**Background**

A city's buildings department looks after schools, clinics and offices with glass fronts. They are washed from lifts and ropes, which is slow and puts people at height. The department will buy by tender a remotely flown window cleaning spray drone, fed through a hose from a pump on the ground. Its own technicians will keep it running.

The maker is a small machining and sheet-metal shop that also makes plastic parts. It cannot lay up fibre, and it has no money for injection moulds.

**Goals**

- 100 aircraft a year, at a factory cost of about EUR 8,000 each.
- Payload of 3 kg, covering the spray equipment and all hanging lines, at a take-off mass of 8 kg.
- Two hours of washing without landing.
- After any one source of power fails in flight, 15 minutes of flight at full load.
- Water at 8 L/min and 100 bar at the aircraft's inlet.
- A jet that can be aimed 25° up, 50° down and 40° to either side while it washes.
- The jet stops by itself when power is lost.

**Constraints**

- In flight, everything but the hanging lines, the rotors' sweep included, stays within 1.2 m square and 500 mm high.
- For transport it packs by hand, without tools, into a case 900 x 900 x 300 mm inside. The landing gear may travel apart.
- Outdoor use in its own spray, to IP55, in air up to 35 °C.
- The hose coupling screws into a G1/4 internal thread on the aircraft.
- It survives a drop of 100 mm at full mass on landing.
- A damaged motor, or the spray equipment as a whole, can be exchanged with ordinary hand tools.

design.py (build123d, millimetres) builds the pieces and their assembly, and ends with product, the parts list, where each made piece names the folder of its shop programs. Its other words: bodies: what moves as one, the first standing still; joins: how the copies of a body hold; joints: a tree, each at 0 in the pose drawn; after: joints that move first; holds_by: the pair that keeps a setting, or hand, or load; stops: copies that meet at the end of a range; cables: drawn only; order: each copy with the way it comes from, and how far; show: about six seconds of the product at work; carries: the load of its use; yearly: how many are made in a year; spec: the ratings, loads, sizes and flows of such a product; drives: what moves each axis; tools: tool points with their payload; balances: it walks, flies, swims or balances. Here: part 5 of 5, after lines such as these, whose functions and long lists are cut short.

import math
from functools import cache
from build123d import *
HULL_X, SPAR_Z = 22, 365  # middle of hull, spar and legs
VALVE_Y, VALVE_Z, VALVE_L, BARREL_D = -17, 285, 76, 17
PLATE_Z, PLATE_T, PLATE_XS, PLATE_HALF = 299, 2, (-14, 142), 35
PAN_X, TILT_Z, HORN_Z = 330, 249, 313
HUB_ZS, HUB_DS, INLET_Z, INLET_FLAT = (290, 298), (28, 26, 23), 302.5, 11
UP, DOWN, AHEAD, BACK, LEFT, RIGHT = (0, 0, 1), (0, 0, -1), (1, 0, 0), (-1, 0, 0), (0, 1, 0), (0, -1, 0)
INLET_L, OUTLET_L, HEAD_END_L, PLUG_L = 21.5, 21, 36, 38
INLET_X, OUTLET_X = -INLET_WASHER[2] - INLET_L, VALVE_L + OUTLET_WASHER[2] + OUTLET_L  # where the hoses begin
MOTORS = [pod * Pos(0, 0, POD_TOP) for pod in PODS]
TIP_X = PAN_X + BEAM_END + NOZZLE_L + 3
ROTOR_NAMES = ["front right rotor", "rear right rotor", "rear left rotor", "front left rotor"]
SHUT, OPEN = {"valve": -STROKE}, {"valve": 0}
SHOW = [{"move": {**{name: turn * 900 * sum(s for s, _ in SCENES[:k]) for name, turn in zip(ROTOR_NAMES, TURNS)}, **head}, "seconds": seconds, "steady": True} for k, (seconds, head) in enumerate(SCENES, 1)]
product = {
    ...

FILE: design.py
    "drives": [*[{"joint": name, "by": [f"Motor stator-{k}", f"Motor bell-{k}"], "rated": 0.65, "peak": 0.9, "speed": 42000, "brake": False} for k, name in enumerate(ROTOR_NAMES, 1)],
               *[{"joint": name, "by": by, "rated": 1.5, "peak": 2, "speed": 60, "brake": False} for name, by in (("pan", ["Servo case-1", "Servo shaft-1"]), ("tilt", ["Servo case-2", "Servo horn-1"]))],
               {"joint": "valve", "by": ["Solenoid-1", "Plunger-1"], "rated": 110, "peak": 110, "speed": 40, "brake": False}],
    "tools": [{"on": "Payload plate-1", "at": (HULL_X, 0, PLATE_Z), "payload_kg": 3}, {"on": "Fan tip-1", "at": (TIP_X, 0, TILT_Z), "payload_kg": 0}],
    "carries": [{"on": ["Valve body-1"], "newtons": 30}],
    "show": SHOW,
    "spec": {"grams": 6000,  # the aircraft's 5 kg and about 1 kg of spray set
             "volts": 48, "watts": 1100, "ip": 55, "mates": [["Valve body-1", "G1/4"]],
             "loads": [{"on": "Fan tip-1", "newtons": 20, "way": BACK, "at": (TIP_X, 0, TILT_Z)}, *[{"on": f"Motor seat-{k}", "newtons": 40, "way": UP, "at": tuple(m.position)} for k, m in enumerate(MOTORS, 1)],
                       {"in": "Valve body-1", "bar": 100}],
             "flows": [{"of": "water", "bar": 100, "in": (INLET_X + 2, VALVE_Y, VALVE_Z), "out": (OUTLET_X - 2, VALVE_Y, VALVE_Z), "open": OPEN, "shut": SHUT, "bore": 1.2},
                       {"of": "water", "bar": 100, "in": (PAN_X - INLET_FLAT - HEAD_END_L + 2, 0, INLET_Z), "out": (TIP_X - 7, 0, TILT_Z), "bore": 1.2}]},
}
